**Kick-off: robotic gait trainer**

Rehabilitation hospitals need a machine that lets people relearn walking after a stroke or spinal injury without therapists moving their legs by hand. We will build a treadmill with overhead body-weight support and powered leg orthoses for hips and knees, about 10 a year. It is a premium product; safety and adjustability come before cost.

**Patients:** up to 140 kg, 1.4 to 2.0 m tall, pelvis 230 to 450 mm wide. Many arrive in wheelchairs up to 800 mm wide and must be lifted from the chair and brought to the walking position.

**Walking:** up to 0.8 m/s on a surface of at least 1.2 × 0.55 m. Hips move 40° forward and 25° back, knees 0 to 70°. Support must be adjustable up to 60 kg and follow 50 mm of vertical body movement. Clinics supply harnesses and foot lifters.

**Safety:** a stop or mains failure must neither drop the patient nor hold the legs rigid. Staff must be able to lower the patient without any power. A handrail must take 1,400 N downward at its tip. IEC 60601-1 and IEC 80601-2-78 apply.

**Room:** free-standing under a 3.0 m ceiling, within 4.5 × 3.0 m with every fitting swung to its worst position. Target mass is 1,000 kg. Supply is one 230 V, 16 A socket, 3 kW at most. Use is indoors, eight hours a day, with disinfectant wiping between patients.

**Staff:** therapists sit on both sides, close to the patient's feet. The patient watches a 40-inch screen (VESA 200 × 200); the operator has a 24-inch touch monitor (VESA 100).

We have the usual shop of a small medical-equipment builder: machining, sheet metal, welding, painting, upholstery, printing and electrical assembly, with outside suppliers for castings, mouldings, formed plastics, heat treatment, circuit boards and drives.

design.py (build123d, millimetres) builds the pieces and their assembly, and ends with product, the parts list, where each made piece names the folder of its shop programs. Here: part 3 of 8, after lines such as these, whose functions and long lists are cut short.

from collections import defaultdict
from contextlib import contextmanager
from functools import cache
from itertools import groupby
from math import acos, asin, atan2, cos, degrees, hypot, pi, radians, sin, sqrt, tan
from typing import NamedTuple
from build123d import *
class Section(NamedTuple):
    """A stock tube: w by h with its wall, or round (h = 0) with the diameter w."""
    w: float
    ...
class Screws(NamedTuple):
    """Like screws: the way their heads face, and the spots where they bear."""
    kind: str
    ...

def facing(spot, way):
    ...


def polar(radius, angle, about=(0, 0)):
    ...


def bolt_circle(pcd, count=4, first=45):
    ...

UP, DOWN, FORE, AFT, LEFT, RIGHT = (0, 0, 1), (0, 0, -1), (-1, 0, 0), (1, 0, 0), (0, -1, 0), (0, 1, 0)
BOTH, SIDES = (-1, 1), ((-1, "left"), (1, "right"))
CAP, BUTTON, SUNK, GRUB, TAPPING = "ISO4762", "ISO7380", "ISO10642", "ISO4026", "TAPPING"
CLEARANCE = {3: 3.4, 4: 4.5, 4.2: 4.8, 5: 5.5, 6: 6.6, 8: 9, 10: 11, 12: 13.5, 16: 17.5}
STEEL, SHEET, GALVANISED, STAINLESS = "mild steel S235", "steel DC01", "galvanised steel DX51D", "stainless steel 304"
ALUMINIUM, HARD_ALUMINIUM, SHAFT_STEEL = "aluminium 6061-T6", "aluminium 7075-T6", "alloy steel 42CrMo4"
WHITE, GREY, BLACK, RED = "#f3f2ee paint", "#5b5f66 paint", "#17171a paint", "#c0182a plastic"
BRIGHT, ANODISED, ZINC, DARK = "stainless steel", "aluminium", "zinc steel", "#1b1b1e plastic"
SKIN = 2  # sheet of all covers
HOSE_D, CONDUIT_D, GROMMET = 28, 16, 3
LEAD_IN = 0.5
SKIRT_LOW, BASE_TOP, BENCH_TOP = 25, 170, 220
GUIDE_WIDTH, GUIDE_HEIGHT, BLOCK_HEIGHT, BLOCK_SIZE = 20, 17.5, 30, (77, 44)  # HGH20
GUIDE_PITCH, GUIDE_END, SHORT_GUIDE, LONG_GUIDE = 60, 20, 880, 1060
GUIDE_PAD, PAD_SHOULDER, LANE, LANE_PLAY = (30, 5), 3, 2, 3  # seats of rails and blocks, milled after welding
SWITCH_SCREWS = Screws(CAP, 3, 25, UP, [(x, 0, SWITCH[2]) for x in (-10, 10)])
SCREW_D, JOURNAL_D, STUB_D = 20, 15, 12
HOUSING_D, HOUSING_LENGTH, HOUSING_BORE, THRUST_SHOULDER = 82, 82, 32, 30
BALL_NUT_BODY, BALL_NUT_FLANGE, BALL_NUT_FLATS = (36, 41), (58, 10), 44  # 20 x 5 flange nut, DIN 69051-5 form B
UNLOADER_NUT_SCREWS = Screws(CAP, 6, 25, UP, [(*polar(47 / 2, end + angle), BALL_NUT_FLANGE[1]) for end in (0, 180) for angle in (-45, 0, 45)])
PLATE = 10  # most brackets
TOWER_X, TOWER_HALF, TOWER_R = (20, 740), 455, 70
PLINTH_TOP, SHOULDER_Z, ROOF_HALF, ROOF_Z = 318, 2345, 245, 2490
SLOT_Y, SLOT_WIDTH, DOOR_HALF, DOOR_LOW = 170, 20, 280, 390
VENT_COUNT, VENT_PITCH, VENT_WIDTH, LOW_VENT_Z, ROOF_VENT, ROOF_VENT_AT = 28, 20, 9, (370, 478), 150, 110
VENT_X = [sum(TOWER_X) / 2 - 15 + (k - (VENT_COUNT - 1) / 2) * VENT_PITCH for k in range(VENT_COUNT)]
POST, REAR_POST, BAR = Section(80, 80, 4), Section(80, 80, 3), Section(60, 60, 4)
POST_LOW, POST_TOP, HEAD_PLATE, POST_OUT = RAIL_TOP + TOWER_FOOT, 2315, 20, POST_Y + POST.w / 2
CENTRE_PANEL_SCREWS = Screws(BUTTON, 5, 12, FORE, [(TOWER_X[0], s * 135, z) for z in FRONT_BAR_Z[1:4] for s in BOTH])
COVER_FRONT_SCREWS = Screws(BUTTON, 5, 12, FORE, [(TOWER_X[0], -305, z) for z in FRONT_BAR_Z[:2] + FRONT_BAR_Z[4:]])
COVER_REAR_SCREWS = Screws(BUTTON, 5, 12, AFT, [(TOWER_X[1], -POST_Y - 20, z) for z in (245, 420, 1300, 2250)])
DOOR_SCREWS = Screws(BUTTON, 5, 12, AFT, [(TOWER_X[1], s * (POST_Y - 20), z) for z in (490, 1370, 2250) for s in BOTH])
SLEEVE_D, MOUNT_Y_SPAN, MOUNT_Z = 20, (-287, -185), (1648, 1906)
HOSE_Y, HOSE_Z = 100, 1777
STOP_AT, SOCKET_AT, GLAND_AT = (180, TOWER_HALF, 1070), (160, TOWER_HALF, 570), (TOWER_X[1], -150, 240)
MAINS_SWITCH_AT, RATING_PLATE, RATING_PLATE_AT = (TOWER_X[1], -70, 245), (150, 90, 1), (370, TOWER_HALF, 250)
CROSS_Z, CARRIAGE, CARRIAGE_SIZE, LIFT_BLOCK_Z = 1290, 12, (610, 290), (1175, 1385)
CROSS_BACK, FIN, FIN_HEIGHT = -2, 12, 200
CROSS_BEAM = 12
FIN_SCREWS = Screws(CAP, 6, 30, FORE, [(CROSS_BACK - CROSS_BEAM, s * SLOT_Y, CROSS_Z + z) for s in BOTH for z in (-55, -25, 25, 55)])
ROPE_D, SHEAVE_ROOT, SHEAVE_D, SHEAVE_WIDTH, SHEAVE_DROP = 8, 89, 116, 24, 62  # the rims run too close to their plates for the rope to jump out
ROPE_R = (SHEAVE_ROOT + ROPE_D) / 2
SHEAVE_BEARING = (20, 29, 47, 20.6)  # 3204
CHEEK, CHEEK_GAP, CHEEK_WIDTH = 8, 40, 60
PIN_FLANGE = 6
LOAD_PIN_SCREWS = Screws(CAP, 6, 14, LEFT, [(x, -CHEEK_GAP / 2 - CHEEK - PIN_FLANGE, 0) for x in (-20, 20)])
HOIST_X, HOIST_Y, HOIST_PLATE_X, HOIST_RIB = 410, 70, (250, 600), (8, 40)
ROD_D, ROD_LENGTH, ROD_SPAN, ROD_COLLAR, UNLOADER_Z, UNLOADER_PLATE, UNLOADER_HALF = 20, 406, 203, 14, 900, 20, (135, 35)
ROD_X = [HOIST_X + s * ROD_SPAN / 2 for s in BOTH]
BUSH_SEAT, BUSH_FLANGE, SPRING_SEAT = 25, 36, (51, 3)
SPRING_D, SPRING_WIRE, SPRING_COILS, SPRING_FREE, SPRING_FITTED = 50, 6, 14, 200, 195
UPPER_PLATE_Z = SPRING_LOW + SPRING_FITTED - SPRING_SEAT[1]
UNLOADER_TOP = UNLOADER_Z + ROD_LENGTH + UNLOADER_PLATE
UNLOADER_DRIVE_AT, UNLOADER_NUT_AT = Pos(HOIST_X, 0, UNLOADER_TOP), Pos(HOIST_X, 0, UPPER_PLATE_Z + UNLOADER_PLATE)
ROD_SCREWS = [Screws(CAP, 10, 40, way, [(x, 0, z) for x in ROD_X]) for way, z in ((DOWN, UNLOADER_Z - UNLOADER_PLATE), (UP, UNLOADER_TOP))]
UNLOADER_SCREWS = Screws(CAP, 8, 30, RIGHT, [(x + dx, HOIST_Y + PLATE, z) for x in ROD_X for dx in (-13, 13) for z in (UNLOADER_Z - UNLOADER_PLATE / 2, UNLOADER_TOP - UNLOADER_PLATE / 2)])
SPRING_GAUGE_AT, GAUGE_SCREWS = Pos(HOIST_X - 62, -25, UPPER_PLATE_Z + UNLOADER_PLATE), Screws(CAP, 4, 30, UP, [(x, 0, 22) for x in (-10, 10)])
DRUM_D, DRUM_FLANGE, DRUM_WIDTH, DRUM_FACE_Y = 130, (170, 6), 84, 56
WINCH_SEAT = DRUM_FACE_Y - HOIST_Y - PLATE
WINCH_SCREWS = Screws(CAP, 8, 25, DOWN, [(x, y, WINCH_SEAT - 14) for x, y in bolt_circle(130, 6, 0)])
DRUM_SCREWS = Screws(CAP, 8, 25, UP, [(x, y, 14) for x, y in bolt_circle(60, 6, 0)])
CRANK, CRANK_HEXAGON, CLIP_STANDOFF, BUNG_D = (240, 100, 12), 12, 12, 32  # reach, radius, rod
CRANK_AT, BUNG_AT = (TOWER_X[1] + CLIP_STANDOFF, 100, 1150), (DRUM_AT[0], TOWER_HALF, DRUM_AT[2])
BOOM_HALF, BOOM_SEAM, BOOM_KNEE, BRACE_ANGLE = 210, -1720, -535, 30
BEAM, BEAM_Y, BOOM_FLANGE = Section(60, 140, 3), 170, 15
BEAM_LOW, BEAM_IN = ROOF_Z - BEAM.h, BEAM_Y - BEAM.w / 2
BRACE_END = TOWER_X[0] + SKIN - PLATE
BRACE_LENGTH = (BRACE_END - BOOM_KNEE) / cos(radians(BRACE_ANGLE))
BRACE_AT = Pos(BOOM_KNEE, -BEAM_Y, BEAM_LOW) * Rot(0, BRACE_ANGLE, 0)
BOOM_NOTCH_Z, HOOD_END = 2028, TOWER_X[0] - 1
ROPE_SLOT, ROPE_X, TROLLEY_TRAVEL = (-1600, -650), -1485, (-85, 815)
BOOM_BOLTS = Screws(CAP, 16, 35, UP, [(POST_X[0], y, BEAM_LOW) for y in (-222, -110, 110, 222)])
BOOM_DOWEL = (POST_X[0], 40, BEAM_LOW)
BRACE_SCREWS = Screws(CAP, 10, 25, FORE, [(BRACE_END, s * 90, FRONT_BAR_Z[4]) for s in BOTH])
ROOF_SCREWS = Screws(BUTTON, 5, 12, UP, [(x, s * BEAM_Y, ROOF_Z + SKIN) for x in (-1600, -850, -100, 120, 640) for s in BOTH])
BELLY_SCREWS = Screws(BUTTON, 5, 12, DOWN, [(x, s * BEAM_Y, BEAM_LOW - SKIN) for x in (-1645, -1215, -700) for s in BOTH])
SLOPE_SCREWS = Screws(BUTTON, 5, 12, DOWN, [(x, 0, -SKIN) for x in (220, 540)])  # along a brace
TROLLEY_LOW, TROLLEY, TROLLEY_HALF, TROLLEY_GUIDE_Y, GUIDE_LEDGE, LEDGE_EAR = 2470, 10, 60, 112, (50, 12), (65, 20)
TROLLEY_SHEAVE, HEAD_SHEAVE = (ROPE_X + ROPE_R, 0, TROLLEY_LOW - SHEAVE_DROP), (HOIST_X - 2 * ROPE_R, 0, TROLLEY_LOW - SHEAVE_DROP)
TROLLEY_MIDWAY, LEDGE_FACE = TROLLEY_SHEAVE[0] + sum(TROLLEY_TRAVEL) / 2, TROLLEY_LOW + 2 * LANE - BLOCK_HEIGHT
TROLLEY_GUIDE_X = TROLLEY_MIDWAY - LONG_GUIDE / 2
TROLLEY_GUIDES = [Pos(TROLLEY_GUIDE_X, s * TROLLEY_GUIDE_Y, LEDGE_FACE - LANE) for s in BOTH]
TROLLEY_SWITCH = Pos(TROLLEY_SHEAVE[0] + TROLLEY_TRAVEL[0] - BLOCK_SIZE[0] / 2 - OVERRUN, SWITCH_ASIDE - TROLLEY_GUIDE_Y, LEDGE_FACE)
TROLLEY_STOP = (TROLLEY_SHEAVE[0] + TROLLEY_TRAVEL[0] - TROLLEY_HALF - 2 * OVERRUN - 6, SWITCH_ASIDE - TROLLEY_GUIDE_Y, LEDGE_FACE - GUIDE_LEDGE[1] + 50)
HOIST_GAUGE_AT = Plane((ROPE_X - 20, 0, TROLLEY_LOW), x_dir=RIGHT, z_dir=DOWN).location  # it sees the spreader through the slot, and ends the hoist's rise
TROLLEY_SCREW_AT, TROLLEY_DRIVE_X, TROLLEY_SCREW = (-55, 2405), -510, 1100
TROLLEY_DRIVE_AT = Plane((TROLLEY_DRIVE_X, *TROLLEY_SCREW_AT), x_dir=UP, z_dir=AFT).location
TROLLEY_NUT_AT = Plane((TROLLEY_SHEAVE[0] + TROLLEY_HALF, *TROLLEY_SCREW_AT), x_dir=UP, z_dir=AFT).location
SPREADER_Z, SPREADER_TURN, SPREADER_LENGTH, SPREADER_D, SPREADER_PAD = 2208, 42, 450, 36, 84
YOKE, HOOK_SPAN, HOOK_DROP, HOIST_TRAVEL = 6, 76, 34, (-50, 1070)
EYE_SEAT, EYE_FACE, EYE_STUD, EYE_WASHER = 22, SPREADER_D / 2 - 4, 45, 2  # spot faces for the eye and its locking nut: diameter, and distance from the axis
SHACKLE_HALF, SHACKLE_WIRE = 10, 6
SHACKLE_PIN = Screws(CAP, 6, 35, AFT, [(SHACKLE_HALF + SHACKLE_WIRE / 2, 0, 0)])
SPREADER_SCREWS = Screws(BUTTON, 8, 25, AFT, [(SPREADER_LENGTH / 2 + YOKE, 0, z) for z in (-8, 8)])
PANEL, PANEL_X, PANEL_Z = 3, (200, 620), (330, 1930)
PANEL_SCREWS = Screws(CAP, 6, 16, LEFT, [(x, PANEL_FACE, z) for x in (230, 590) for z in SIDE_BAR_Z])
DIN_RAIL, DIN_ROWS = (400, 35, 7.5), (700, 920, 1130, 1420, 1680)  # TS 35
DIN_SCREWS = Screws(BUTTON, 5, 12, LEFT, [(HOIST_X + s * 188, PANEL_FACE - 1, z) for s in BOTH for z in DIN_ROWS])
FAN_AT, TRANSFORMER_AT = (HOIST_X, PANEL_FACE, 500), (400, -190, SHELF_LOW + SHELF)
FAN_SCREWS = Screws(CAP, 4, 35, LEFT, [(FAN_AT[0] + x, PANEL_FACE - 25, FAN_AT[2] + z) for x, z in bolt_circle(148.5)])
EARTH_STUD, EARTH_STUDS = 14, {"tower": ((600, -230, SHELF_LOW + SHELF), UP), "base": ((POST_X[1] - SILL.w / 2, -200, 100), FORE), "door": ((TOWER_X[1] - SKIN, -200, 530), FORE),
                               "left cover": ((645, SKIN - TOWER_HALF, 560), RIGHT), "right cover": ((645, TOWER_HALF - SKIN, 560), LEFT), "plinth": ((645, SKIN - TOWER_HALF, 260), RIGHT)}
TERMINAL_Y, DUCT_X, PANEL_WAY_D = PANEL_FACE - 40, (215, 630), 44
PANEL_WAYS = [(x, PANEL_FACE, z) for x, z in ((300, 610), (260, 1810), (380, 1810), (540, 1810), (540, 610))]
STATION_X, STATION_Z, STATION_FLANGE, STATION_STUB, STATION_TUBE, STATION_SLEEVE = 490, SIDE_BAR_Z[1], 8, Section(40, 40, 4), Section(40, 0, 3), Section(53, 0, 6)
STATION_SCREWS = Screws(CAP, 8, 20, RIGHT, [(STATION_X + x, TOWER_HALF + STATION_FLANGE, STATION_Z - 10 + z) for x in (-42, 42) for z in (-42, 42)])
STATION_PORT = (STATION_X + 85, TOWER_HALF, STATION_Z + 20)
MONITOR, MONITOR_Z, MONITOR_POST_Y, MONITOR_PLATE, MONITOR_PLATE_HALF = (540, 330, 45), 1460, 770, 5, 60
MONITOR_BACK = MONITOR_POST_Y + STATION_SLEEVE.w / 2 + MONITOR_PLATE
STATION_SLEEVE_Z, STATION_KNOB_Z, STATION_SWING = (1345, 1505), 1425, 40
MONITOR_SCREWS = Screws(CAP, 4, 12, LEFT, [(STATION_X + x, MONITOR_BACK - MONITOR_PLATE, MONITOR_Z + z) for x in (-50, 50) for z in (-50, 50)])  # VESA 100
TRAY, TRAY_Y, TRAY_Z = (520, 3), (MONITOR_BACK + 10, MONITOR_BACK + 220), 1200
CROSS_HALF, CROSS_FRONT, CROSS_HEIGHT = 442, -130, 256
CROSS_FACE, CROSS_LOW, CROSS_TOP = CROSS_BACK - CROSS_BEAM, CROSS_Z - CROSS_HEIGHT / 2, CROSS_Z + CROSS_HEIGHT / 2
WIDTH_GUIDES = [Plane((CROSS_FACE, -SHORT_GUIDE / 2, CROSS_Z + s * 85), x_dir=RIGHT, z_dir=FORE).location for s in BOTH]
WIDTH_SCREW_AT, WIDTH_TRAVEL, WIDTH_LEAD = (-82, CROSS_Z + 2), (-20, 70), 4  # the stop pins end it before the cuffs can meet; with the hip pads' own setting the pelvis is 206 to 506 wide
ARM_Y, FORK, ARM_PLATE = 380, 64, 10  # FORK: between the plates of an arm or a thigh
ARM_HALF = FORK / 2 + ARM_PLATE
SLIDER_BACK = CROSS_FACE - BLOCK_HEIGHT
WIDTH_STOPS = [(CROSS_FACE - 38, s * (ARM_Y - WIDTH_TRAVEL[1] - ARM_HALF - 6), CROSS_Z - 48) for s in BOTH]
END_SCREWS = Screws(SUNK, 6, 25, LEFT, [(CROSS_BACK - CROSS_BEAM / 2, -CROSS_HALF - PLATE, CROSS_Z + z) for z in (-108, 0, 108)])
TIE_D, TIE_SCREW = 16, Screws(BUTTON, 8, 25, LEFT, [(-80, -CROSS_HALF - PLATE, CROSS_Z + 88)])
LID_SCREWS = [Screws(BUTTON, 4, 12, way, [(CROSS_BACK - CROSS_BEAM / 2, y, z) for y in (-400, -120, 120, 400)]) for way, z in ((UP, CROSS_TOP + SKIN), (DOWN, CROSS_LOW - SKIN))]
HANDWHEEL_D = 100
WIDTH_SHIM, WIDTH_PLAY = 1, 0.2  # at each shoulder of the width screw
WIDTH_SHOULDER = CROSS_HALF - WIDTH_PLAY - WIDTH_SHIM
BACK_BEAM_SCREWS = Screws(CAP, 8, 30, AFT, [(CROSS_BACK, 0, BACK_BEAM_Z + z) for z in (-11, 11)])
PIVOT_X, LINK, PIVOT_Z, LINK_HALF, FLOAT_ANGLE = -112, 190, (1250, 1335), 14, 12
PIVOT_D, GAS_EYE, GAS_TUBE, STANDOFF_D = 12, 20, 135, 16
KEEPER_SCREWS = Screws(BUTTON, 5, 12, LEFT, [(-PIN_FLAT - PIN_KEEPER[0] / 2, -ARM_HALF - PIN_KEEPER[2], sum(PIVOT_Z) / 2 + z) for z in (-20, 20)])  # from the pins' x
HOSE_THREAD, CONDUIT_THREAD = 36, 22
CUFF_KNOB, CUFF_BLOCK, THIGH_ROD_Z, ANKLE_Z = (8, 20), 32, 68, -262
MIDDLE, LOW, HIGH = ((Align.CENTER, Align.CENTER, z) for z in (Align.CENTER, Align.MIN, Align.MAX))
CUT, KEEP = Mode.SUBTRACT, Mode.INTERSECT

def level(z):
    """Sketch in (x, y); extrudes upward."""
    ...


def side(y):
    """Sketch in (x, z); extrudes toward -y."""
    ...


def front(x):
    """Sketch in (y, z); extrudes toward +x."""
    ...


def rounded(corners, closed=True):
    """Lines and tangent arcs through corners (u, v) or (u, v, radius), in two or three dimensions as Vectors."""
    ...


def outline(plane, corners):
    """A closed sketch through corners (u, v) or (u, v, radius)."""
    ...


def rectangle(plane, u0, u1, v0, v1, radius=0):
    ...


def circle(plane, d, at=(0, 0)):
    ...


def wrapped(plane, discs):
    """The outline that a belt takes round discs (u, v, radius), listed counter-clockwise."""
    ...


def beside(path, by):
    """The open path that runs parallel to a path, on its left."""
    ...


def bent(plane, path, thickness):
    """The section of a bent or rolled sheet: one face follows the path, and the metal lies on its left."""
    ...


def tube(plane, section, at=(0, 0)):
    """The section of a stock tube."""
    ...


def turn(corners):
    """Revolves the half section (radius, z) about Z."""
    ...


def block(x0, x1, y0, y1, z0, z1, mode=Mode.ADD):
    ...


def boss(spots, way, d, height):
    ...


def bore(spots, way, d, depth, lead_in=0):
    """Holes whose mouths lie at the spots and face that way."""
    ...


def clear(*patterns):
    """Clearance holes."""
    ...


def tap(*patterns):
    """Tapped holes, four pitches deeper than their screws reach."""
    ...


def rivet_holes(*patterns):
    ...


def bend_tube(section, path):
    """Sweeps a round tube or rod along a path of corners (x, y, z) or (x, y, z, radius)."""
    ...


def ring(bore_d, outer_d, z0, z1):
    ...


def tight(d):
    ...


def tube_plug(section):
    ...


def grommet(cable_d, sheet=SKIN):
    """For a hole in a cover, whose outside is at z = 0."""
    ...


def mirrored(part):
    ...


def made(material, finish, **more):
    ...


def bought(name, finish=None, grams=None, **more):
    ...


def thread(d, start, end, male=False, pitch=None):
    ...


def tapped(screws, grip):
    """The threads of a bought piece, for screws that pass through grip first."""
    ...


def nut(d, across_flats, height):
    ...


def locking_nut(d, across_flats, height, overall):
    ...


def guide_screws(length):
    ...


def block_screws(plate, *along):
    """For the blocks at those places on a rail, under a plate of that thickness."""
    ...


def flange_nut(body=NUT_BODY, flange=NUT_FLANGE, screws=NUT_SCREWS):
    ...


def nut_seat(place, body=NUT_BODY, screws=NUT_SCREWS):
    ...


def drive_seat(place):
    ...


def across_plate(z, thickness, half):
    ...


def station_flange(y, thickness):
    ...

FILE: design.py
# ---------------------------------------------------------------- hoist and unloader

WINCH = "servo actuator 230 V 750 W, 333 N m peak at the output, strain wave gear size 32, 100:1, with multi-turn encoder, brake, and a hexagon for a hand crank that lifts the brake"


@bought(WINCH, BLACK, 8200)
def make_winch_motor():
    seat = WINCH_SEAT
    with BuildPart() as p:
        turn([(0, seat - 220), (40, seat - 220), (40, seat - 80), (55, seat - 70), (55, seat - 14), (73, seat - 14), (73, seat), (50, seat), (50, -6), (40.05, -6), (40.05, -30), (0, -30)])
        extrude(outline(level(seat - 220), bolt_circle(CRANK_HEXAGON / cos(pi / 6), 6, 0)), -15)
        clear(WINCH_SCREWS._replace(length=11))
    return p.part


@bought(f"hand crank, radius {CRANK[1]}, reach {CRANK[0]}, with hexagon socket {CRANK_HEXAGON}", ZINC, 420, material="steel")
def make_rescue_crank():
    """Lowers the patient without power, through the bung in the right cover."""
    reach, radius, d = CRANK
    with BuildPart() as p:
        bend_tube(Section(d, 0, 0), [(0, 0, -reach + 25), (0, 0, 0, 20), (0, radius, 0, 20), (0, radius, 90)])
        boss([(0, 0, -reach)], UP, 20, 25)
        extrude(outline(level(-reach), bolt_circle((CRANK_HEXAGON + 0.2) / cos(pi / 6), 6, 0)), 15, mode=CUT)
    return p.part


@bought(f"self-adhesive spring clip for {CRANK[2]} mm", DARK, 4, material="PA6")
def make_crank_clip():
    d = CRANK[2]
    with BuildPart() as p:
        block(-CLIP_STANDOFF, 2 - CLIP_STANDOFF, -15, 15, -10, 10)
        block(-CLIP_STANDOFF, 0, -4, 4, -10, 10)
        Cylinder(d / 2 + 1.5, 20)
        Cylinder(d / 2, 20, mode=CUT)
        block(0, d, 0.5 - d / 2, d / 2 - 0.5, -10, 10, CUT)
    return p.part


@bought(f"blind grommet {BUNG_D} x 2", "white plastic", 4, material="TPE")
def make_crank_bung():
    r = BUNG_D / 2
    with BuildPart() as p:
        turn([(0, -SKIN - 2), (r - 0.5, -SKIN - 2), (r + 0.8, -SKIN), (r, -SKIN), (r, 0), (r + 3, 0), (r + 3, 2, 1), (0, 2)])
    return p.part


@bought(WINCH, BRIGHT, 1100, threads=tapped(DRUM_SCREWS, 14))
def make_winch_output():
    with BuildPart() as p:
        turn([(0, -30), (40, -30), (40, 0), (15, 0), (15, 4), (0, 4)])
        tap(DRUM_SCREWS)
    return p.part


@made(ALUMINIUM, ANODISED)
def make_rope_drum():
    flange, t = DRUM_FLANGE[0] / 2, DRUM_FLANGE[1]
    near, far = DRUM_FACE_Y - DRUM_WIDTH / 2, DRUM_FACE_Y + DRUM_WIDTH / 2
    with BuildPart() as p:
        turn([(15.05, 0), (flange - 1, 0), (flange, 1), (flange, near), (DRUM_D / 2, near), (DRUM_D / 2, far), (flange, far), (flange, far + t - 1), (flange - 1, far + t),
              (DRUM_D / 2 - 10, far + t), (DRUM_D / 2 - 10, 14), (15.05, 14)])
        clear(DRUM_SCREWS._replace(length=11))
        bore([(DRUM_D / 2, 0, far - 6)], AFT, 10, 15)  # the rope's end is knotted behind it
    return p.part


@made(ALUMINIUM, ANODISED)
def make_sheave():
    half, r, seat, groove = SHEAVE_WIDTH / 2, SHEAVE_D / 2, tight(SHEAVE_BEARING[2]) / 2, ROPE_D / 2 + 0.5
    with BuildPart() as p:
        turn([(seat - 3, -half), (r, -half), (r, -groove), (SHEAVE_ROOT / 2, -groove, groove), (SHEAVE_ROOT / 2, groove, groove), (r, groove), (r, half),
              (seat + LEAD_IN, half), (seat, half - LEAD_IN), (seat, -SHEAVE_BEARING[3] / 2), (seat - 3, -SHEAVE_BEARING[3] / 2)])
    return p.part

@made("free-cutting steel 11SMnPb30", ZINC)
def make_sheave_stub():
    seat, shoulder = SHEAVE_BEARING[0] / 2 - 0.02, SHEAVE_BEARING[3] / 2
    with BuildPart() as p:
        turn([(6.25, 0.5), (seat - LEAD_IN, 0.5), (seat, 1), (seat, shoulder), (13, shoulder), (13, CHEEK_GAP / 2), (6.25, CHEEK_GAP / 2)])
    return p.part


@made("free-cutting steel 11SMnPb30", ZINC)
def make_load_pin_spacer():
    """It has play, so that the pin alone carries the sheave."""
    return ring(SHEAVE_BEARING[0] + 0.5, 26, SHEAVE_BEARING[3] / 2, CHEEK_GAP / 2 - 0.2)


ROPE_BEARING = "double-row angular contact bearing 3204-2RS, 12.5 kN static"


@bought(ROPE_BEARING, BRIGHT, 115)
def make_sheave_bearing_outer():
    return ring(SHEAVE_BEARING[1] + 0.1, SHEAVE_BEARING[2], 0, SHEAVE_BEARING[3])


@bought(ROPE_BEARING, BRIGHT, 50)
def make_sheave_bearing_inner():
    return ring(*SHEAVE_BEARING[:2], 0, SHEAVE_BEARING[3])


@bought("ISO7040 M12")
def make_sheave_nut():
    return locking_nut(12, 18, 10.8, 14.4)


@bought("ISO7040 M6")
def make_keeper_nut():
    return locking_nut(6, 10, 5.2, 7)


@bought("load pin 20 x 58, 15 kN, with keeper flange, 24 V", BRIGHT, 220)
def make_rope_load_pin():
    outside = CHEEK_GAP / 2 + CHEEK
    with BuildPart() as p:
        boss([(0, -outside, 0)], RIGHT, SHEAVE_BEARING[0] - 0.03, 2 * outside + 2)
        extrude(rectangle(side(-outside), -28, 28, -13, 13, 8), PIN_FLANGE)
        boss([(0, -outside, 0)], LEFT, 22, 16)
        clear(LOAD_PIN_SCREWS)
    return p.part


@bought("hardened ground shaft 20 x 406, ends tapped M10", "chrome", 970, threads=[thread(10, (0, 0, 0), (0, 0, 24)), thread(10, (0, 0, ROD_LENGTH), (0, 0, ROD_LENGTH - 24))])
def make_unloader_rod():
    with BuildPart() as p:
        boss([(0, 0, 0)], UP, ROD_D, ROD_LENGTH)
        bore([(0, 0, 0)], DOWN, 10, 26)
        bore([(0, 0, ROD_LENGTH)], UP, 10, 26)
    return p.part


@made(STEEL, ZINC)
def make_rod_foot():
    with BuildPart() as p:
        extrude(outline(level(UNLOADER_Z), [(ROD_X[0] - 25, -25, 10), (ROD_X[0] + 25, -25, 10), (ROD_X[0] + 25, HOIST_Y), (ROD_X[0] - 25, HOIST_Y)]), -UNLOADER_PLATE)
        clear(ROD_SCREWS[0])
        tap(UNLOADER_SCREWS)
    return p.part


def unloader_plate(z, front_y, back_y):
    extrude(rectangle(level(z), HOIST_X - UNLOADER_HALF[0], HOIST_X + UNLOADER_HALF[0], front_y, back_y, 4), UNLOADER_PLATE)
    bore([(HOIST_X + s * ROPE_R, 0, z) for s in BOTH], DOWN, 16, UNLOADER_PLATE)  # for the rope


@made(STEEL, ZINC)
def make_unloader_head():
    with BuildPart() as p:
        unloader_plate(UNLOADER_TOP - UNLOADER_PLATE, -45, HOIST_Y)
        drive_seat(UNLOADER_DRIVE_AT)
        clear(ROD_SCREWS[1])
        tap(UNLOADER_SCREWS)
    return p.part


@made(STEEL, GREY)
def make_sheave_slide():
    with BuildPart() as p:
        unloader_plate(UNLOADER_Z, -UNLOADER_HALF[1], UNLOADER_HALF[1])
        bore([(x, 0, UNLOADER_Z) for x in ROD_X], DOWN, BUSH_SEAT, UNLOADER_PLATE)
        bore([(x, 0, UNLOADER_Z + UNLOADER_PLATE) for x in ROD_X], UP, *SPRING_SEAT)
    return p.part


@made(ALUMINIUM, ANODISED)
def make_preload_slide():
    with BuildPart() as p:
        unloader_plate(UPPER_PLATE_Z, -UNLOADER_HALF[1], UNLOADER_HALF[1])
        bore([(x, 0, UPPER_PLATE_Z) for x in ROD_X], DOWN, BUSH_SEAT, UNLOADER_PLATE)
        bore([(x, 0, UPPER_PLATE_Z) for x in ROD_X], DOWN, *SPRING_SEAT)
        nut_seat(UNLOADER_NUT_AT, BALL_NUT_BODY, UNLOADER_NUT_SCREWS)
        tap(GAUGE_SCREWS.moved(SPRING_GAUGE_AT))
        bore([SPRING_GAUGE_AT.position], UP, 8, UNLOADER_PLATE)  # the gauge's beam
    return p.part


@made("phosphor bronze", "bronze")
def make_rod_bush():
    """Its flange centres the spring, even when this is loose."""
    inner, seat, flange = ROD_D / 2 + 0.05, BUSH_SEAT / 2 + 0.03, SPRING_D / 2 - SPRING_WIRE - 0.4
    shoulder, top = UNLOADER_PLATE - SPRING_SEAT[1], UNLOADER_PLATE + BUSH_FLANGE
    with BuildPart() as p:
        turn([(inner, 0), (seat - LEAD_IN, 0), (seat, LEAD_IN), (seat, shoulder), (flange, shoulder), (flange, top - 1), (flange - 1, top), (inner, top)])
    return p.part


COLLAR_SCREW = Screws(GRUB, 6, 6, LEFT, [(0, -ROD_D / 2 - 6, 7)])


@bought("shaft collar DIN 705, 20 x 36 x 14", "blackened steel", 70, threads=[thread(6, (0, -18, 7), (0, -ROD_D / 2, 7))])
def make_rod_collar():
    with BuildPart() as p:
        add(ring(ROD_D, 36, 0, ROD_COLLAR))
        bore([(0, -18, 7)], LEFT, 6, 18)
    return p.part


@made("spring steel", "#2557a8 paint")
def make_unloader_spring():
    return ring(SPRING_D - 2 * SPRING_WIRE, SPRING_D, 0, SPRING_FITTED)


def laser_sensor():
    with BuildPart() as p:
        block(-14, 14, -7, 7, 0, 22)
        clear(GAUGE_SCREWS)
    return p.part


@bought("laser distance sensor 24 V, 50 to 250 mm", DARK, 18)
def make_spring_gauge():
    return laser_sensor()


@bought("laser limit sensor 24 V with background suppression, 50 to 300 mm", DARK, 18)
def make_hoist_sensor():
    return laser_sensor()


# ---------------------------------------------------------------- boom


@made(STEEL, GREY)
def make_boom_beam():
    with BuildPart() as p:
        extrude(tube(front(BOOM_SEAM + 5), BEAM, (-BEAM_Y, BEAM_LOW + BEAM.h / 2)), TOWER_X[1] - BOOM_SEAM - 10)
        rivet_holes(ROOF_SCREWS, BELLY_SCREWS)
    return p.part


@made(STEEL, GREY)
def make_boom_brace():
    slope = tan(radians(BRACE_ANGLE))
    with BuildPart() as p:
        extrude(tube(front(0), BAR, (0, BAR.h / 2)), BRACE_LENGTH)
        extrude(outline(side(BAR.w), [(0, 0), (BRACE_LENGTH, 0), (BRACE_LENGTH - BAR.h * slope, BAR.h), (BAR.h / slope, BAR.h)]), 2 * BAR.w, mode=KEEP)
        rivet_holes(SLOPE_SCREWS)
    return p.part


@made(STEEL, GREY)
def make_brace_plate():
    with BuildPart() as p:
        extrude(rectangle(front(BRACE_END), 4 - BOOM_HALF, BOOM_HALF - 4, BOOM_NOTCH_Z + 2, BOOM_NOTCH_Z + 92, 2), PLATE)
        clear(BRACE_SCREWS)
    return p.part


@made(STEEL, GREY)
def make_boom_flange():
    with BuildPart() as p:
        across_plate(BEAM_LOW - BOOM_FLANGE, BOOM_FLANGE, 248)
        clear(BOOM_BOLTS)
        bore([BOOM_DOWEL], UP, 12.2, BOOM_FLANGE)
    return p.part


def boom_web(x):
    extrude(rectangle(front(x), -BEAM_IN, BEAM_IN, BEAM_LOW + 8, TROLLEY_SCREW_AT[1] + HOUSING_D / 2), -PLATE)


@made(STEEL, GREY)
def make_trolley_drive_web():
    with BuildPart() as p:
        boom_web(TROLLEY_DRIVE_X)
        drive_seat(TROLLEY_DRIVE_AT)
    return p.part


@made(STEEL, GREY)
def make_nose_web():
    with BuildPart() as p:
        boom_web(TROLLEY_DRIVE_X - TROLLEY_SCREW)
        bore([(TROLLEY_DRIVE_X - TROLLEY_SCREW, *TROLLEY_SCREW_AT)], AFT, 17, PLATE)
    return p.part


@made(STEEL, GREY)
def make_head_sheave_plate():
    with BuildPart() as p:
        extrude(rectangle(level(TROLLEY_LOW), HEAD_SHEAVE[0] - 60, HEAD_SHEAVE[0] + 60, -BEAM_IN, BEAM_IN), PLATE)
    return p.part


@made(STEEL, GREY)
def make_guide_ledge():
    """Both lanes are milled in one set-up on the welded boom; the ear carries a limit switch and a stop pin."""
    (width, thick), ends, half = GUIDE_LEDGE, (TROLLEY_GUIDE_X, TROLLEY_GUIDE_X + LONG_GUIDE), GUIDE_WIDTH / 2 + LANE_PLAY
    with BuildPart() as p:
        inner, ear_end, ear_edge = width - BEAM_IN, ends[0] + LEDGE_EAR[0], width + LEDGE_EAR[1] - BEAM_IN
        extrude(outline(level(LEDGE_FACE), [(ends[0], -BEAM_IN), (ends[1], -BEAM_IN), (ends[1], inner), (ear_end, inner, 8), (ear_end, ear_edge, 8), (ends[0], ear_edge)]), -thick)
        block(*ends, -TROLLEY_GUIDE_Y - half, half - TROLLEY_GUIDE_Y, LEDGE_FACE - LANE, LEDGE_FACE, CUT)
        tap(guide_screws(LONG_GUIDE).moved(TROLLEY_GUIDES[0]), SWITCH_SCREWS.moved(TROLLEY_SWITCH)._replace(length=35))
        bore([TROLLEY_STOP], UP, tight(12), 50)
    return p.part


TROLLEY_BLOCK, TROLLEY_LANE = TROLLEY_SHEAVE[0] - TROLLEY_GUIDE_X, TROLLEY_GUIDE_Y - BLOCK_SIZE[1] / 2 - LANE_PLAY


@made(STEEL, GREY)
def make_trolley_plate():
    """Its tongue carries the hoist's limit sensor."""
    nose, tail, tongue = TROLLEY_SHEAVE[0] - TROLLEY_HALF, TROLLEY_SHEAVE[0] + TROLLEY_HALF, HOIST_GAUGE_AT.position.X - 10
    half = [(tail, BEAM_IN - 3, 4), (nose, BEAM_IN - 3, 4), (nose, 20, 4), (tongue, 20, 4)]
    with BuildPart() as p:
        extrude(outline(level(TROLLEY_LOW), half + [(x, -y, r) for x, y, r in half[::-1]]), TROLLEY)
        for s in BOTH:
            block(nose, tail, s * TROLLEY_LANE, s * BEAM_IN, TROLLEY_LOW, TROLLEY_LOW + LANE, CUT)
        clear(*(block_screws(TROLLEY - LANE, TROLLEY_BLOCK).moved(guide) for guide in TROLLEY_GUIDES))
        tap(GAUGE_SCREWS.moved(HOIST_GAUGE_AT))
    return p.part


@made(STEEL, GREY)
def make_trolley_nut_plate():
    y, z = TROLLEY_SCREW_AT
    with BuildPart() as p:
        extrude(outline(front(TROLLEY_NUT_AT.position.X), [(y - 12, TROLLEY_LOW), (y - 12, z + 25), (y - 28, z + 20), (y - 28, z - 28, 8), (y + 28, z - 28, 8), (y + 28, TROLLEY_LOW)]), -15)
        nut_seat(TROLLEY_NUT_AT)
    return p.part


def belly_line(end):
    """The underside of beams and braces, from the tower to the nose."""
    return [(end, BEAM_LOW - (end - BOOM_KNEE) * tan(radians(BRACE_ANGLE))), (BOOM_KNEE, BEAM_LOW, 2 * SKIN), (BOOM_SEAM, BEAM_LOW)]


@made(SHEET, WHITE)
def make_boom_hood():
    top, low = ROOF_Z + SKIN, BEAM_LOW - SKIN
    with BuildPart() as p:
        extrude(bent(front(BOOM_SEAM), [(BOOM_HALF, low), (BOOM_HALF, top, 2 * SKIN), (-BOOM_HALF, top, 2 * SKIN), (-BOOM_HALF, low)], SKIN), HOOD_END - BOOM_SEAM)
        clear(ROOF_SCREWS)
    return p.part


@made(SHEET, WHITE)
def make_boom_gusset():
    """Butt welded under the hood's side, and ground flush."""
    slope, knee, _ = beside(belly_line(HOOD_END - 1), SKIN)
    with BuildPart() as p:
        extrude(outline(side(SKIN - BOOM_HALF), [(HOOD_END, slope[1]), (HOOD_END, BEAM_LOW - SKIN), knee[:2], slope]), SKIN)
    return p.part


@made(SHEET, WHITE)
def make_boom_belly():
    half = BOOM_HALF - SKIN - 0.5
    with BuildPart() as p:
        extrude(bent(side(half), belly_line(BRACE_END - 1), SKIN), 2 * half)
        extrude(rectangle(level(BEAM_LOW), *ROPE_SLOT, -9, 9, 9), -SKIN, mode=CUT)
        block(BOOM_SEAM, ROPE_SLOT[0] + 9, -SKIN / 2, SKIN / 2, BEAM_LOW - SKIN, BEAM_LOW, CUT)  # a seam runs on from the rope's slot to the nose
        clear(BELLY_SCREWS, *SLOPE_SCREWS.moved(BRACE_AT).both_sides())
    return p.part


@made(SHEET, WHITE)
def make_boom_nose():
    r = BOOM_HALF
    with BuildPart() as p:
        extrude(bent(level(BEAM_LOW - SKIN), [(BOOM_SEAM, r), (BOOM_SEAM - r, r, r), (BOOM_SEAM - r, -r, r), (BOOM_SEAM, -r)], SKIN), BEAM.h + 2 * SKIN)
    return p.part


@made(SHEET, WHITE)
def make_nose_disc():
    r = BOOM_HALF - SKIN
    with BuildPart() as p:
        extrude(outline(level(ROOF_Z), [(BOOM_SEAM, r), (BOOM_SEAM - r, r, r), (BOOM_SEAM - r, -r, r), (BOOM_SEAM, -r)]), SKIN)
    return p.part


# ---------------------------------------------------------------- spreader


@made(HARD_ALUMINIUM, ANODISED)
def make_spreader_bar():
    with BuildPart() as p:
        extrude(circle(front(-SPREADER_LENGTH / 2), SPREADER_D), SPREADER_LENGTH)
        for way in (UP, DOWN):
            bore([Vector(way) * SPREADER_D / 2], way, EYE_SEAT, SPREADER_D / 2 - EYE_FACE)
        bore([(0, 0, EYE_FACE)], UP, 10, 2 * EYE_FACE)
        tap(SPREADER_SCREWS, SPREADER_SCREWS.moved(Rot(0, 0, 180)))
    return p.part


@made(STAINLESS, BRIGHT)
def make_spreader_yoke():
    with BuildPart() as p:
        extrude(wrapped(front(SPREADER_LENGTH / 2), [(0, 6, 22), (-HOOK_SPAN / 2, -HOOK_DROP, 16), (HOOK_SPAN / 2, -HOOK_DROP, 16)]), YOKE)
        bore([(SPREADER_LENGTH / 2, s * HOOK_SPAN / 2, -HOOK_DROP) for s in BOTH], FORE, CLEARANCE[6], YOKE)
        clear(SPREADER_SCREWS)
    return p.part


@bought("foam bar pad 84 x 36 x 440 with vinyl sleeve", "#101012 leather", 120, material="foam")
def make_spreader_pad():
    with BuildPart() as p:
        extrude(circle(front(5 - SPREADER_LENGTH / 2), SPREADER_PAD) - circle(front(5 - SPREADER_LENGTH / 2), SPREADER_D), SPREADER_LENGTH - 10)
        fillet(p.edges().filter_by(GeomType.CIRCLE).group_by(SortBy.RADIUS)[-1], 10)
        bore([(0, 0, SPREADER_PAD / 2)], UP, 30, SPREADER_PAD)
    return p.part


@bought("ISO7089 M10")
def make_eye_washer():
    return ring(10.5, 20, 0, EYE_WASHER)


@bought("ISO7040 M10")
def make_eye_nut():
    """Locks the eye, and would carry the patient without the bar's thread."""
    return locking_nut(10, 16, 8.4, 11.4)


@bought(f"swivel eye bolt M10 x {EYE_STUD}, 6 kN", BRIGHT, 80, threads=[thread(10, (0, 0, 0), (0, 0, -EYE_STUD), male=True)])
def make_rope_eye():
    with BuildPart() as p:
        turn([(0, -EYE_STUD), (5, -EYE_STUD), (5, 0), (10, 0), (10, 20), (0, 20)])
        with Locations(facing((0, 0, 31), RIGHT)):
            Torus(12, 4)
    return p.part


@bought("long D shackle 6 x 50 for an M6 pin, stainless steel, 3 kN", BRIGHT, 28, threads=[thread(6, (SHACKLE_WIRE / 2 - SHACKLE_HALF, 0, 0), (-SHACKLE_WIRE / 2 - SHACKLE_HALF, 0, 0))])
def make_shackle():
    half, wire = SHACKLE_HALF, SHACKLE_WIRE
    with BuildPart() as p:
        bend_tube(Section(wire - 0.5, 0, 0), [(-half, 0, -4), (-half, 0, -50, half - 1), (half, 0, -50, half - 1), (half, 0, -4)])
        boss([(s * half - wire / 2, 0, 0) for s in BOTH], AFT, 13, wire)
        bore(SHACKLE_PIN.spots, AFT, 6.2, wire)
        bore([(-half - wire / 2, 0, 0)], FORE, 6, wire)
    return p.part


# ---------------------------------------------------------------- tower covers

ROOF_LINE = [(-TOWER_HALF, SHOULDER_Z), (-ROOF_HALF, ROOF_Z, SKIN), (ROOF_HALF, ROOF_Z, SKIN), (TOWER_HALF, SHOULDER_Z)]
ROOF_SLOPE = atan2(ROOF_Z - SHOULDER_Z, TOWER_HALF - ROOF_HALF)


def tower_plan(rear_end):
    return [(TOWER_X[0], -SLOT_Y - SLOT_WIDTH / 2), (TOWER_X[0], -TOWER_HALF, TOWER_R), (TOWER_X[1], -TOWER_HALF, TOWER_R), (TOWER_X[1], rear_end)]


@cache
def tower_cover():
    """Its gables follow the roof; the edges stand square to the sheet."""
    low = PLINTH_TOP + 2
    gable = Solid.extrude(outline(front(0), [(-TOWER_HALF - 1, low), (TOWER_HALF, low), *ROOF_LINE[:0:-1], (-TOWER_HALF - 1, SHOULDER_Z - tan(ROOF_SLOPE))]), (2 * TOWER_X[1], 0, 0))
    panels = [(Face.extrude(Pos(0, 0, low) * edge, (0, 0, ROOF_Z)) & gable).faces()[0] for edge in rounded(tower_plan(-DOOR_HALF - 1), closed=False)]
    with BuildPart() as p:
        for panel in panels:
            outward = panel.normal_at().dot(panel.center() - Vector(sum(TOWER_X) / 2, 0, panel.center().Z)) > 0
            add(Solid.thicken(panel, -SKIN if outward else SKIN))
        block(0, 2 * TOWER_X[0], 3 - BOOM_HALF, 0, BOOM_NOTCH_Z, ROOF_Z + 1, CUT)
        extrude([rectangle(side(SKIN - TOWER_HALF), x - VENT_WIDTH / 2, x + VENT_WIDTH / 2, *LOW_VENT_Z, VENT_WIDTH / 3) for x in VENT_X], SKIN, mode=CUT)
        block(0, 2 * TOWER_X[0], MOUNT_Y_SPAN[0] - 2, 0, MOUNT_Z[0] - 2, MOUNT_Z[1] + 2, CUT)  # it slides off past the handrail's mount
        clear(COVER_FRONT_SCREWS, COVER_REAR_SCREWS)
    return p.part


@made(SHEET, WHITE)
def make_left_tower_cover():
    return tower_cover()


@made(SHEET, WHITE)
def make_right_tower_cover():
    with BuildPart() as p:
        add(mirrored(tower_cover()))
        clear(STATION_SCREWS)
        bore([STOP_AT, SOCKET_AT], RIGHT, 22.5, SKIN)  # 22 mm panel devices
        bore([STATION_PORT], RIGHT, CONDUIT_D + 2 * GROMMET, SKIN)
        bore([BUNG_AT], RIGHT, BUNG_D, SKIN)
    return p.part


def plinth(gland):
    with BuildPart() as p:
        extrude(bent(level(BASE_TOP), tower_plan(-0.5), SKIN), PLINTH_TOP - BASE_TOP)
        block(TOWER_X[1] - SKIN, TOWER_X[1], -DOOR_HALF, -0.5, PLINTH_TOP, DOOR_LOW - 2)  # up to the rear door
        clear(COVER_FRONT_SCREWS, COVER_REAR_SCREWS)
        if gland:
            bore([GLAND_AT, MAINS_SWITCH_AT], AFT, 22.5, SKIN)
    return p.part


@made(SHEET, WHITE)
def make_left_plinth():
    return plinth(gland=True)


@made(SHEET, WHITE)
def make_right_plinth():
    return mirrored(plinth(gland=False))


@made("aluminium 5052-H32", ANODISED)
def make_rating_plate():
    (width, height, thick), (x, y, z) = RATING_PLATE, RATING_PLATE_AT
    with BuildPart() as p:
        extrude(rectangle(side(y + thick), x - width / 2, x + width / 2, z - height / 2, z + height / 2, 4), thick)
    return p.part


@made(SHEET, WHITE)
def make_centre_panel():
    half = SLOT_Y - SLOT_WIDTH / 2
    with BuildPart() as p:
        extrude(rectangle(front(TOWER_X[0]), -half, half, BASE_TOP - 5, BOOM_NOTCH_Z - 4, 2), SKIN)
        clear(CENTRE_PANEL_SCREWS)
        bore([(TOWER_X[0], s * HOSE_Y, HOSE_Z) for s in BOTH], FORE, HOSE_THREAD + 0.5, SKIN)
    return p.part


@made(SHEET, WHITE)
def make_rear_door():
    with BuildPart() as p:
        half = [(DOOR_HALF, DOOR_LOW, 2), (DOOR_HALF, ROOF_Z - (DOOR_HALF - ROOF_HALF) * tan(ROOF_SLOPE), 2), (ROOF_HALF, ROOF_Z, 2)]
        extrude(outline(front(TOWER_X[1]), half + [(-y, z, r) for y, z, r in half[::-1]]), -SKIN)
        clear(DOOR_SCREWS)
    return p.part


@made(SHEET, WHITE)
def make_tower_roof():
    """It lies between the covers, so that these slide off past it."""
    inset, eave = SKIN + 0.5, (TOWER_HALF - 2 * SKIN, SHOULDER_Z + 2 * SKIN * tan(ROOF_SLOPE))
    half, r = (TOWER_X[1] - TOWER_X[0]) / 2 - inset, TOWER_R - inset
    rise = r / cos(ROOF_SLOPE)
    with BuildPart() as p:
        extrude(bent(front(TOWER_X[0] + inset), [(-eave[0], eave[1]), *ROOF_LINE[1:-1], eave], SKIN), 2 * half)
        for s in BOTH:
            slope = Plane((sum(TOWER_X) / 2, s * eave[0], eave[1]), x_dir=(-s, 0, 0), z_dir=(0, s * sin(ROOF_SLOPE), cos(ROOF_SLOPE)))
            with BuildSketch(slope):
                with Locations(*((k * (half - r / 2), rise / 2) for k in BOTH)):
                    Rectangle(r, rise)
                with Locations(*((k * (half - r), rise) for k in BOTH)):
                    Ellipse(r, rise, mode=CUT)
                with Locations((0, ROOF_VENT_AT)), GridLocations(VENT_PITCH, 0, VENT_COUNT, 1):
                    SlotOverall(ROOF_VENT, VENT_WIDTH, rotation=90)
            extrude(amount=SKIN, mode=CUT)
        clear(ROOF_SCREWS)
    return p.part


PANEL_THREAD = [thread(22, (0, 0, 0), (0, 0, -12), male=True, pitch=1.5)]


def panel_device(head, depth):
    with BuildPart() as p:
        turn([(0, -depth), (10, -depth), (10, -12), (11, -12), (11, 0), *head])
    return p.part


@bought("emergency stop button 22 mm, two NC contacts", RED, 45, threads=PANEL_THREAD)
def make_stop_button():
    return panel_device([(15, 0), (15, 10), (9, 12), (9, 20), (20, 20), (20, 30, 8), (0, 34)], 45)


@bought("key switch 22 mm, two NO contacts", DARK, 40, threads=PANEL_THREAD)
def make_key_switch():
    return panel_device([(16, 0), (16, 14, 3), (0, 14)], 45)


@bought("rotary mains switch 230 V 20 A, two poles, lockable, 22 mm", RED, 90, threads=PANEL_THREAD)
def make_mains_switch():
    with BuildPart() as p:
        add(panel_device([(24, 0), (24, 10, 3), (0, 10)], 45))
        extrude(rectangle(level(10), -22, 22, -5, 5, 4), 18)
    return p.part


@bought("cable gland M22 x 1.5, for cables of 8 to 13", "#8d9096 plastic", 14, threads=PANEL_THREAD)
def make_mains_gland():
    with BuildPart() as p:
        turn([(6, -12), (11, -12), (11, 0), (14, 0), (14, 6), (12, 6), (12, 24, 4), (6, 24)])
    return p.part


@bought("panel nut M22 x 1.5", DARK, 3, threads=[thread(22, (0, 0, 0), (0, 0, 6), pitch=1.5)])
def make_panel_nut():
    return nut(22, 28, 6)


# ---------------------------------------------------------------- electrics


@made(GALVANISED, ZINC)
def make_electrics_panel():
    with BuildPart() as p:
        extrude(rectangle(side(-POST_OUT), *PANEL_X, *PANEL_Z, 6), PANEL)
        clear(PANEL_SCREWS)
        rivet_holes(DIN_SCREWS, FAN_SCREWS)
        bore([FAN_AT], LEFT, 114, PANEL)
        bore(PANEL_WAYS, LEFT, PANEL_WAY_D + 2 * GROMMET, PANEL)
    return p.part


@bought("grommet 44 x 50 x 3", "black rubber", 9, material="rubber")
def make_panel_grommet():
    return grommet(PANEL_WAY_D, PANEL)


@bought("steel earth stud M6 for welding, with nut and toothed washer", BRIGHT, 6, material="steel")
def make_earth_stud():
    with BuildPart() as p:
        turn([(0, 0), (6, 0), (6, 3), (5, 3), (5, 9), (3, 9), (3, EARTH_STUD), (0, EARTH_STUD)])
    return p.part


@bought("top-hat rail TS 35 x 7.5, 400 long", ZINC, 140)
def make_din_rail():
    length, height, depth = DIN_RAIL
    half = [(0, 13.5), (1 - depth, 13.5), (1 - depth, height / 2), (-depth, height / 2), (-depth, 12.5), (-1, 12.5)]
    with BuildPart() as p:
        extrude(outline(front(-length / 2), half + [(y, -z) for y, z in half[::-1]]), length)
        bore([(x - HOIST_X, 0, 0) for x, _, z in DIN_SCREWS.spots if z == DIN_ROWS[0]], RIGHT, CLEARANCE[5], 1)
    return p.part


def rail_unit(width, height, depth):
    """A case that clips on the rail, with a row of plug-in terminals above and below."""
    with BuildPart() as p:
        extrude(rectangle(side(-3), -width / 2, width / 2, -height / 2, height / 2, 2), depth - 3)
        half = [(0, DIN_RAIL[1] / 2), (2.8 - DIN_RAIL[2], DIN_RAIL[1] / 2), (1 - DIN_RAIL[2], DIN_RAIL[1] / 2 - 0.6), (1 - DIN_RAIL[2], DIN_RAIL[1] / 2), (-DIN_RAIL[2], DIN_RAIL[1] / 2)]
        extrude(outline(front(-width), half + [(y, -z) for y, z in half[::-1]]), 2 * width, mode=CUT)
        for s in BOTH:
            block(4 - width / 2, width / 2 - 4, -46, -34, s * height / 2, s * (height / 2 + 10))
    return p.part


@bought("servo drive 48 V, 20 A, 40 A peak, EtherCAT, with STO and brake output", "#30343b plastic", 450)
def make_servo_drive():
    return rail_unit(40, 150, 100)


@bought("servo drive 230 V 1.5 kW, EtherCAT, with STO, brake output, dynamic brake and braking resistor", "#30343b plastic", 1500)
def make_mains_drive():
    return rail_unit(75, 170, 120)


@bought("real-time controller 24 V, EtherCAT, with analogue and digital inputs", "#c9cbce plastic", 700)
def make_controller():
    return rail_unit(150, 110, 80)


@bought("fanless computer 24 V 90 W", ANODISED, 2600)
def make_computer():
    return rail_unit(210, 150, 70)


@bought("two-channel safety relay 24 V", "#e8c21a plastic", 300)
def make_safety_relay():
    return rail_unit(45, 100, 110)


@bought("contactor 230 V 25 A, coil 24 V, with mirror contact", "#8d9096 plastic", 400)
def make_contactor():
    return rail_unit(45, 80, 90)


@bought("power supply 230 V to 48 V, 40 A, 60 A peak, with fan and braking chopper", ANODISED, 3000)
def make_drive_supply():
    return rail_unit(150, 125, 120)


@bought("power supply 230 V to 24 V, 10 A", ANODISED, 900)
def make_control_supply():
    return rail_unit(60, 125, 115)

@bought("buffer battery 24 V 3.2 Ah, lead, with charger and fuse", "#5b5f66 plastic", 3600)
def make_battery():
    return rail_unit(120, 125, 110)


@bought("two-pole circuit breaker 16 A, curve D", "#e6e6e2 plastic", 230)
def make_breaker():
    return rail_unit(36, 85, 70)


@bought("medical mains filter 230 V 16 A", ANODISED, 700)
def make_mains_filter():
    return rail_unit(90, 110, 70)


@bought("terminal blocks with star earth point, 32 A", "#8d9096 plastic", 350)
def make_terminals():
    return rail_unit(150, 60, 50)


@bought("fuse distribution block 48 V 80 A, seven ways of 25 A", "#8d9096 plastic", 300)
def make_fuse_block():
    return rail_unit(64, 150, 60)


@bought("fan 24 V 4 W, 120 x 25, with guard", DARK, 170)
def make_fan():
    with BuildPart() as p:
        extrude(rectangle(side(0), -60, 60, -60, 60, 6), 25)
        extrude(circle(side(0), 114) - circle(side(0), 44), 25, mode=CUT)
        with Locations(*(Pos(0, -12.5, 0) * Rot(0, k * 360 / 7, 0) * Pos(39, 0, 0) * Rot(35, 0, 0) for k in range(7))):
            Box(40, 2, 22)
        bore([(x, 0, z) for x, z in bolt_circle(148.5)], RIGHT, CLEARANCE[4], 25)
    return p.part


@bought("toroidal isolating transformer 230 V 3 kVA, potted, with thermal fuse", DARK, 21000)
def make_transformer():
    with BuildPart() as p:
        turn([(5.5, 0), (110, 0, 15), (110, 100, 15), (5.5, 100)])
    return p.part


# ---------------------------------------------------------------- operator's station


@made(STEEL, WHITE)
def make_station_flange():
    with BuildPart() as p:
        station_flange(TOWER_HALF + STATION_FLANGE, STATION_FLANGE)
        clear(STATION_SCREWS)
    return p.part


MONITOR_ARM = [(STATION_X, TOWER_HALF + STATION_FLANGE, STATION_Z + 10), (STATION_X, MONITOR_POST_Y, STATION_Z + 10, 70), (STATION_X, MONITOR_POST_Y, STATION_SLEEVE_Z[1] - 5)]


@made(STEEL, WHITE)
def make_monitor_arm():
    with BuildPart() as p:
        bend_tube(STATION_TUBE, MONITOR_ARM)
    return p.part


@bought("soft tube plug for 40 x 3", "white plastic", 9, material="TPE")
def make_monitor_arm_plug():
    return tube_plug(STATION_TUBE)


@made(STEEL, WHITE)
def make_station_sleeve():
    """Turns on the arm's upright; a knob locks it."""
    with BuildPart() as p:
        extrude(tube(level(STATION_SLEEVE_Z[0]), STATION_SLEEVE, (STATION_X, MONITOR_POST_Y)), STATION_SLEEVE_Z[1] - STATION_SLEEVE_Z[0])
        bore([(STATION_X, MONITOR_POST_Y - STATION_SLEEVE.w / 2, STATION_KNOB_Z)], LEFT, 6, STATION_SLEEVE.w / 2)
    return p.part


@made(STEEL, WHITE)
def make_station_sleeve_lid():
    with BuildPart() as p:
        extrude(circle(level(STATION_SLEEVE_Z[1]), STATION_SLEEVE.w - 4, (STATION_X, MONITOR_POST_Y)), MONITOR_PLATE)
    return p.part


@made(STEEL, WHITE)
def make_monitor_plate():
    """Its foot carries the tray."""
    back, low = MONITOR_BACK - MONITOR_PLATE, TRAY_Z - MONITOR_PLATE
    with BuildPart() as p:
        extrude(bent(front(STATION_X - MONITOR_PLATE_HALF), [(back, MONITOR_Z + MONITOR_PLATE_HALF), (back, low, 2 * MONITOR_PLATE), (TRAY_Y[1] - 60, low)], MONITOR_PLATE), 2 * MONITOR_PLATE_HALF)
        clear(MONITOR_SCREWS)
    return p.part


@made(STEEL, WHITE)
def make_keyboard_tray():
    with BuildPart() as p:
        extrude(bent(front(STATION_X - TRAY[0] / 2), [(TRAY_Y[0], TRAY_Z + 22), (TRAY_Y[0], TRAY_Z, 2 * TRAY[1]), (TRAY_Y[1], TRAY_Z, 2 * TRAY[1]), (TRAY_Y[1], TRAY_Z + 22)], TRAY[1]), TRAY[0])
    return p.part


@bought("touch monitor 24 inch, 24 V, VESA 100", DARK, 5200, threads=tapped(MONITOR_SCREWS, MONITOR_PLATE))
def make_operator_monitor():
    width, height, depth = MONITOR
    with BuildPart() as p:
        extrude(rectangle(side(MONITOR_BACK + depth), STATION_X - width / 2, STATION_X + width / 2, MONITOR_Z - height / 2, MONITOR_Z + height / 2, 8), 20)
        extrude(rectangle(side(MONITOR_BACK + depth), STATION_X - 190, STATION_X + 190, MONITOR_Z - 120, MONITOR_Z + 120, 20), depth)
        extrude(rectangle(side(MONITOR_BACK + depth), STATION_X + 16 - width / 2, STATION_X + width / 2 - 16, MONITOR_Z + 20 - height / 2, MONITOR_Z + height / 2 - 16), 2, mode=CUT)
        tap(MONITOR_SCREWS)
    return p.part


@bought("washable USB keyboard", DARK, 650)
def make_keyboard():
    with BuildPart() as p:
        extrude(rectangle(Plane.XY, -220, 220, -75, 75, 6), 22)
        with Locations((0, 0, 22)), GridLocations(28, 27, 15, 5):
            Box(23, 22, 4, align=LOW)
    return p.part


@bought("hoist pendant 24 V, eight buttons, with hook", "#e6e6e2 plastic", 260)
def make_pendant():
    with BuildPart() as p:
        extrude(rectangle(side(11), -35, 35, -210, -20, 10), 26)
        extrude(outline(front(-20), [(4.2, -20), (4.2, 26, 3), (-7.2, 26, 3), (-7.2, 10), (-3.2, 10), (-3.2, 22), (0.2, 22), (0.2, -20)]), 40)
        boss([(x, 11, -55 - 40 * k) for x in (-16, 16) for k in range(4)], RIGHT, 18, 3)
    return p.part


# ---------------------------------------------------------------- cross unit


def plate_screws(spots, d=6, length=20):
    """Countersunk from the outside of a fork's left plate."""
    return Screws(SUNK, d, length, LEFT, [(x, -ARM_HALF, z) for x, z in spots])


@made(ALUMINIUM, WHITE)
def make_cross_beam():
    with BuildPart() as p:
        extrude(rectangle(front(CROSS_FACE), -CROSS_HALF, CROSS_HALF, CROSS_LOW, CROSS_TOP), CROSS_BEAM)
        tap(*(guide_screws(SHORT_GUIDE).moved(guide) for guide in WIDTH_GUIDES), *END_SCREWS.both_sides(), *LID_SCREWS)
        clear(FIN_SCREWS, BACK_BEAM_SCREWS)
        bore(WIDTH_STOPS, FORE, tight(12), 50)
    return p.part


def cross_end():
    with BuildPart() as p:
        extrude(rectangle(side(-CROSS_HALF), CROSS_FRONT, CROSS_BACK, CROSS_LOW, CROSS_TOP, 2), PLATE)
        bore([(WIDTH_SCREW_AT[0], -CROSS_HALF, WIDTH_SCREW_AT[1])], RIGHT, 17, PLATE)
        clear(END_SCREWS, TIE_SCREW)
    return p.part


@made(ALUMINIUM, WHITE)
def make_left_cross_end():
    return cross_end()


@made(ALUMINIUM, WHITE)
def make_right_cross_end():
    return mirrored(cross_end())


@made(ALUMINIUM, ANODISED)
def make_cross_tie():
    """Holds the ends against the width screw's thrust"""
    x, _, z = TIE_SCREW.spots[0]
    with BuildPart() as p:
        extrude(circle(side(CROSS_HALF), TIE_D, (x, z)), 2 * CROSS_HALF)
        tap(*TIE_SCREW.both_sides())
    return p.part


@made(SHEET, WHITE)
def make_cross_lid():
    with BuildPart() as p:
        extrude(rectangle(level(CROSS_TOP), CROSS_FRONT, CROSS_BACK + 2, -CROSS_HALF - PLATE, CROSS_HALF + PLATE, 2), SKIN)
        clear(LID_SCREWS[0])
    return p.part


def slider_screws():
    return [block_screws(PLATE, SHORT_GUIDE / 2).moved(guide) for guide in WIDTH_GUIDES]


@made(STEEL, WHITE)
def make_slider_plate():
    with BuildPart() as p:
        extrude(rectangle(front(SLIDER_BACK), -ARM_HALF, ARM_HALF, CROSS_Z - 112, CROSS_Z + 112, 3), -PLATE)
        clear(*slider_screws())
    return p.part


def pivot_holes(x):
    """In the left plate of a fork: H7 for two pins, and the threads for their keeper."""
    bore([(x, -ARM_HALF, z) for z in PIVOT_Z], LEFT, PIVOT_D, ARM_PLATE, LEAD_IN)
    tap(KEEPER_SCREWS.moved(Pos(x, 0, 0)))


WIDTH_NUT_AT = Pos(WIDTH_SCREW_AT[0], -ARM_HALF, WIDTH_SCREW_AT[1]) * Rot(90, 0, 0)


@made(STEEL, WHITE)
def make_slider_cheek():
    back, low, high = SLIDER_BACK - PLATE, PIVOT_Z[0] - 18, PIVOT_Z[1] + 18
    with BuildPart() as p:
        extrude(outline(side(-FORK / 2), [(back, low), (back, high), (CROSS_FRONT, high, 16), (CROSS_FRONT, low, 16)]), ARM_PLATE)
        nut_seat(WIDTH_NUT_AT)
        pivot_holes(PIVOT_X)
    return p.part


WIDTH_SET = "lead screw Tr20 x 4, right and left hand, with two bronze flange nuts, ends machined"


@bought(WIDTH_SET, BRIGHT, 2000)
def make_width_screw():
    half = [(SCREW_D / 2, WIDTH_SHOULDER), (JOURNAL_D / 2 - 0.02, WIDTH_SHOULDER), (JOURNAL_D / 2 - 0.02, CROSS_HALF + 36), (0, CROSS_HALF + 36)]
    with BuildPart() as p:
        turn(half + [(r, -z) for r, z in half[::-1]])
    return p.part


@bought(WIDTH_SET, "bronze", 240)
def make_width_nut():
    return flange_nut()


@bought(f"shim ring DIN 988, {JOURNAL_D} x 21 x {WIDTH_SHIM}", "steel", 1, material="steel")
def make_width_shim():
    """Chosen from 0.3 to 1.7 on the bench and greased, so that the screw turns between the cross ends with 0.1 to 0.4 of end play"""
    return ring(JOURNAL_D + 0.1, 21, 0, WIDTH_SHIM)


HANDWHEEL_SCREW = Screws(GRUB, 6, 6, RIGHT, [(0, JOURNAL_D / 2 - 0.02 + 6, 8)])


@bought("two-spoke handwheel 100 with handle, bore 15", DARK, 190, threads=[thread(6, (0, 16, 8), (0, JOURNAL_D / 2, 8))])
def make_handwheel():
    rim = HANDWHEEL_D / 2 - 7
    with BuildPart() as p:
        boss([(0, 0, 0)], UP, 32, 32)
        extrude(rectangle(level(18), -rim, rim, -16, 16, 4), 14)
        with Locations((0, 0, 27)):
            Torus(rim, 7.5)
        with Locations((rim - 3, 0, 0)):
            add(Solid.revolve(outline(Plane.XZ, [(0, 30), (7, 30), (7, 42), (11, 70, 30), (11, 92, 7), (0, 92)]), 360, Axis.Z))
        bore([(0, 0, 0)], DOWN, JOURNAL_D, 26)
        bore([(0, 17, 8)], RIGHT, 6, 12)
    return p.part


def star_knob(d, length, cone=False, across=None):
    r, neck = (across or 5 * d) / 2, 12
    with BuildPart() as p:
        turn([(0, -length), (d / 2, d / 2 * cone - length), (d / 2, 0), (d + 1, 0), (d + 1, neck), (r, neck + 3), (r, neck + 13, 3), (0, neck + 13)])
        bore([(*polar(r * 7 / 6, 60 * k), neck + 13) for k in range(6)], UP, 2 * r / 3, 13)
    return p.part


def knob_thread(length):
    return [thread(6, (0, 0, 0), (0, 0, -length), male=True)]


@bought("star knob 30, stud M6 x 12", DARK, 15, threads=knob_thread(12))
def make_short_knob():
    return star_knob(6, 12)


@bought("star knob 30, stud M6 x 50 with cone point", DARK, 23, threads=knob_thread(50))
def make_long_knob():
    return star_knob(6, 50, cone=True)


@bought("star knob 40, stud M8 x 20", DARK, 30, threads=[thread(8, (0, 0, 0), (0, 0, -CUFF_KNOB[1]), male=True)])
def make_cuff_knob():
    return star_knob(*CUFF_KNOB)
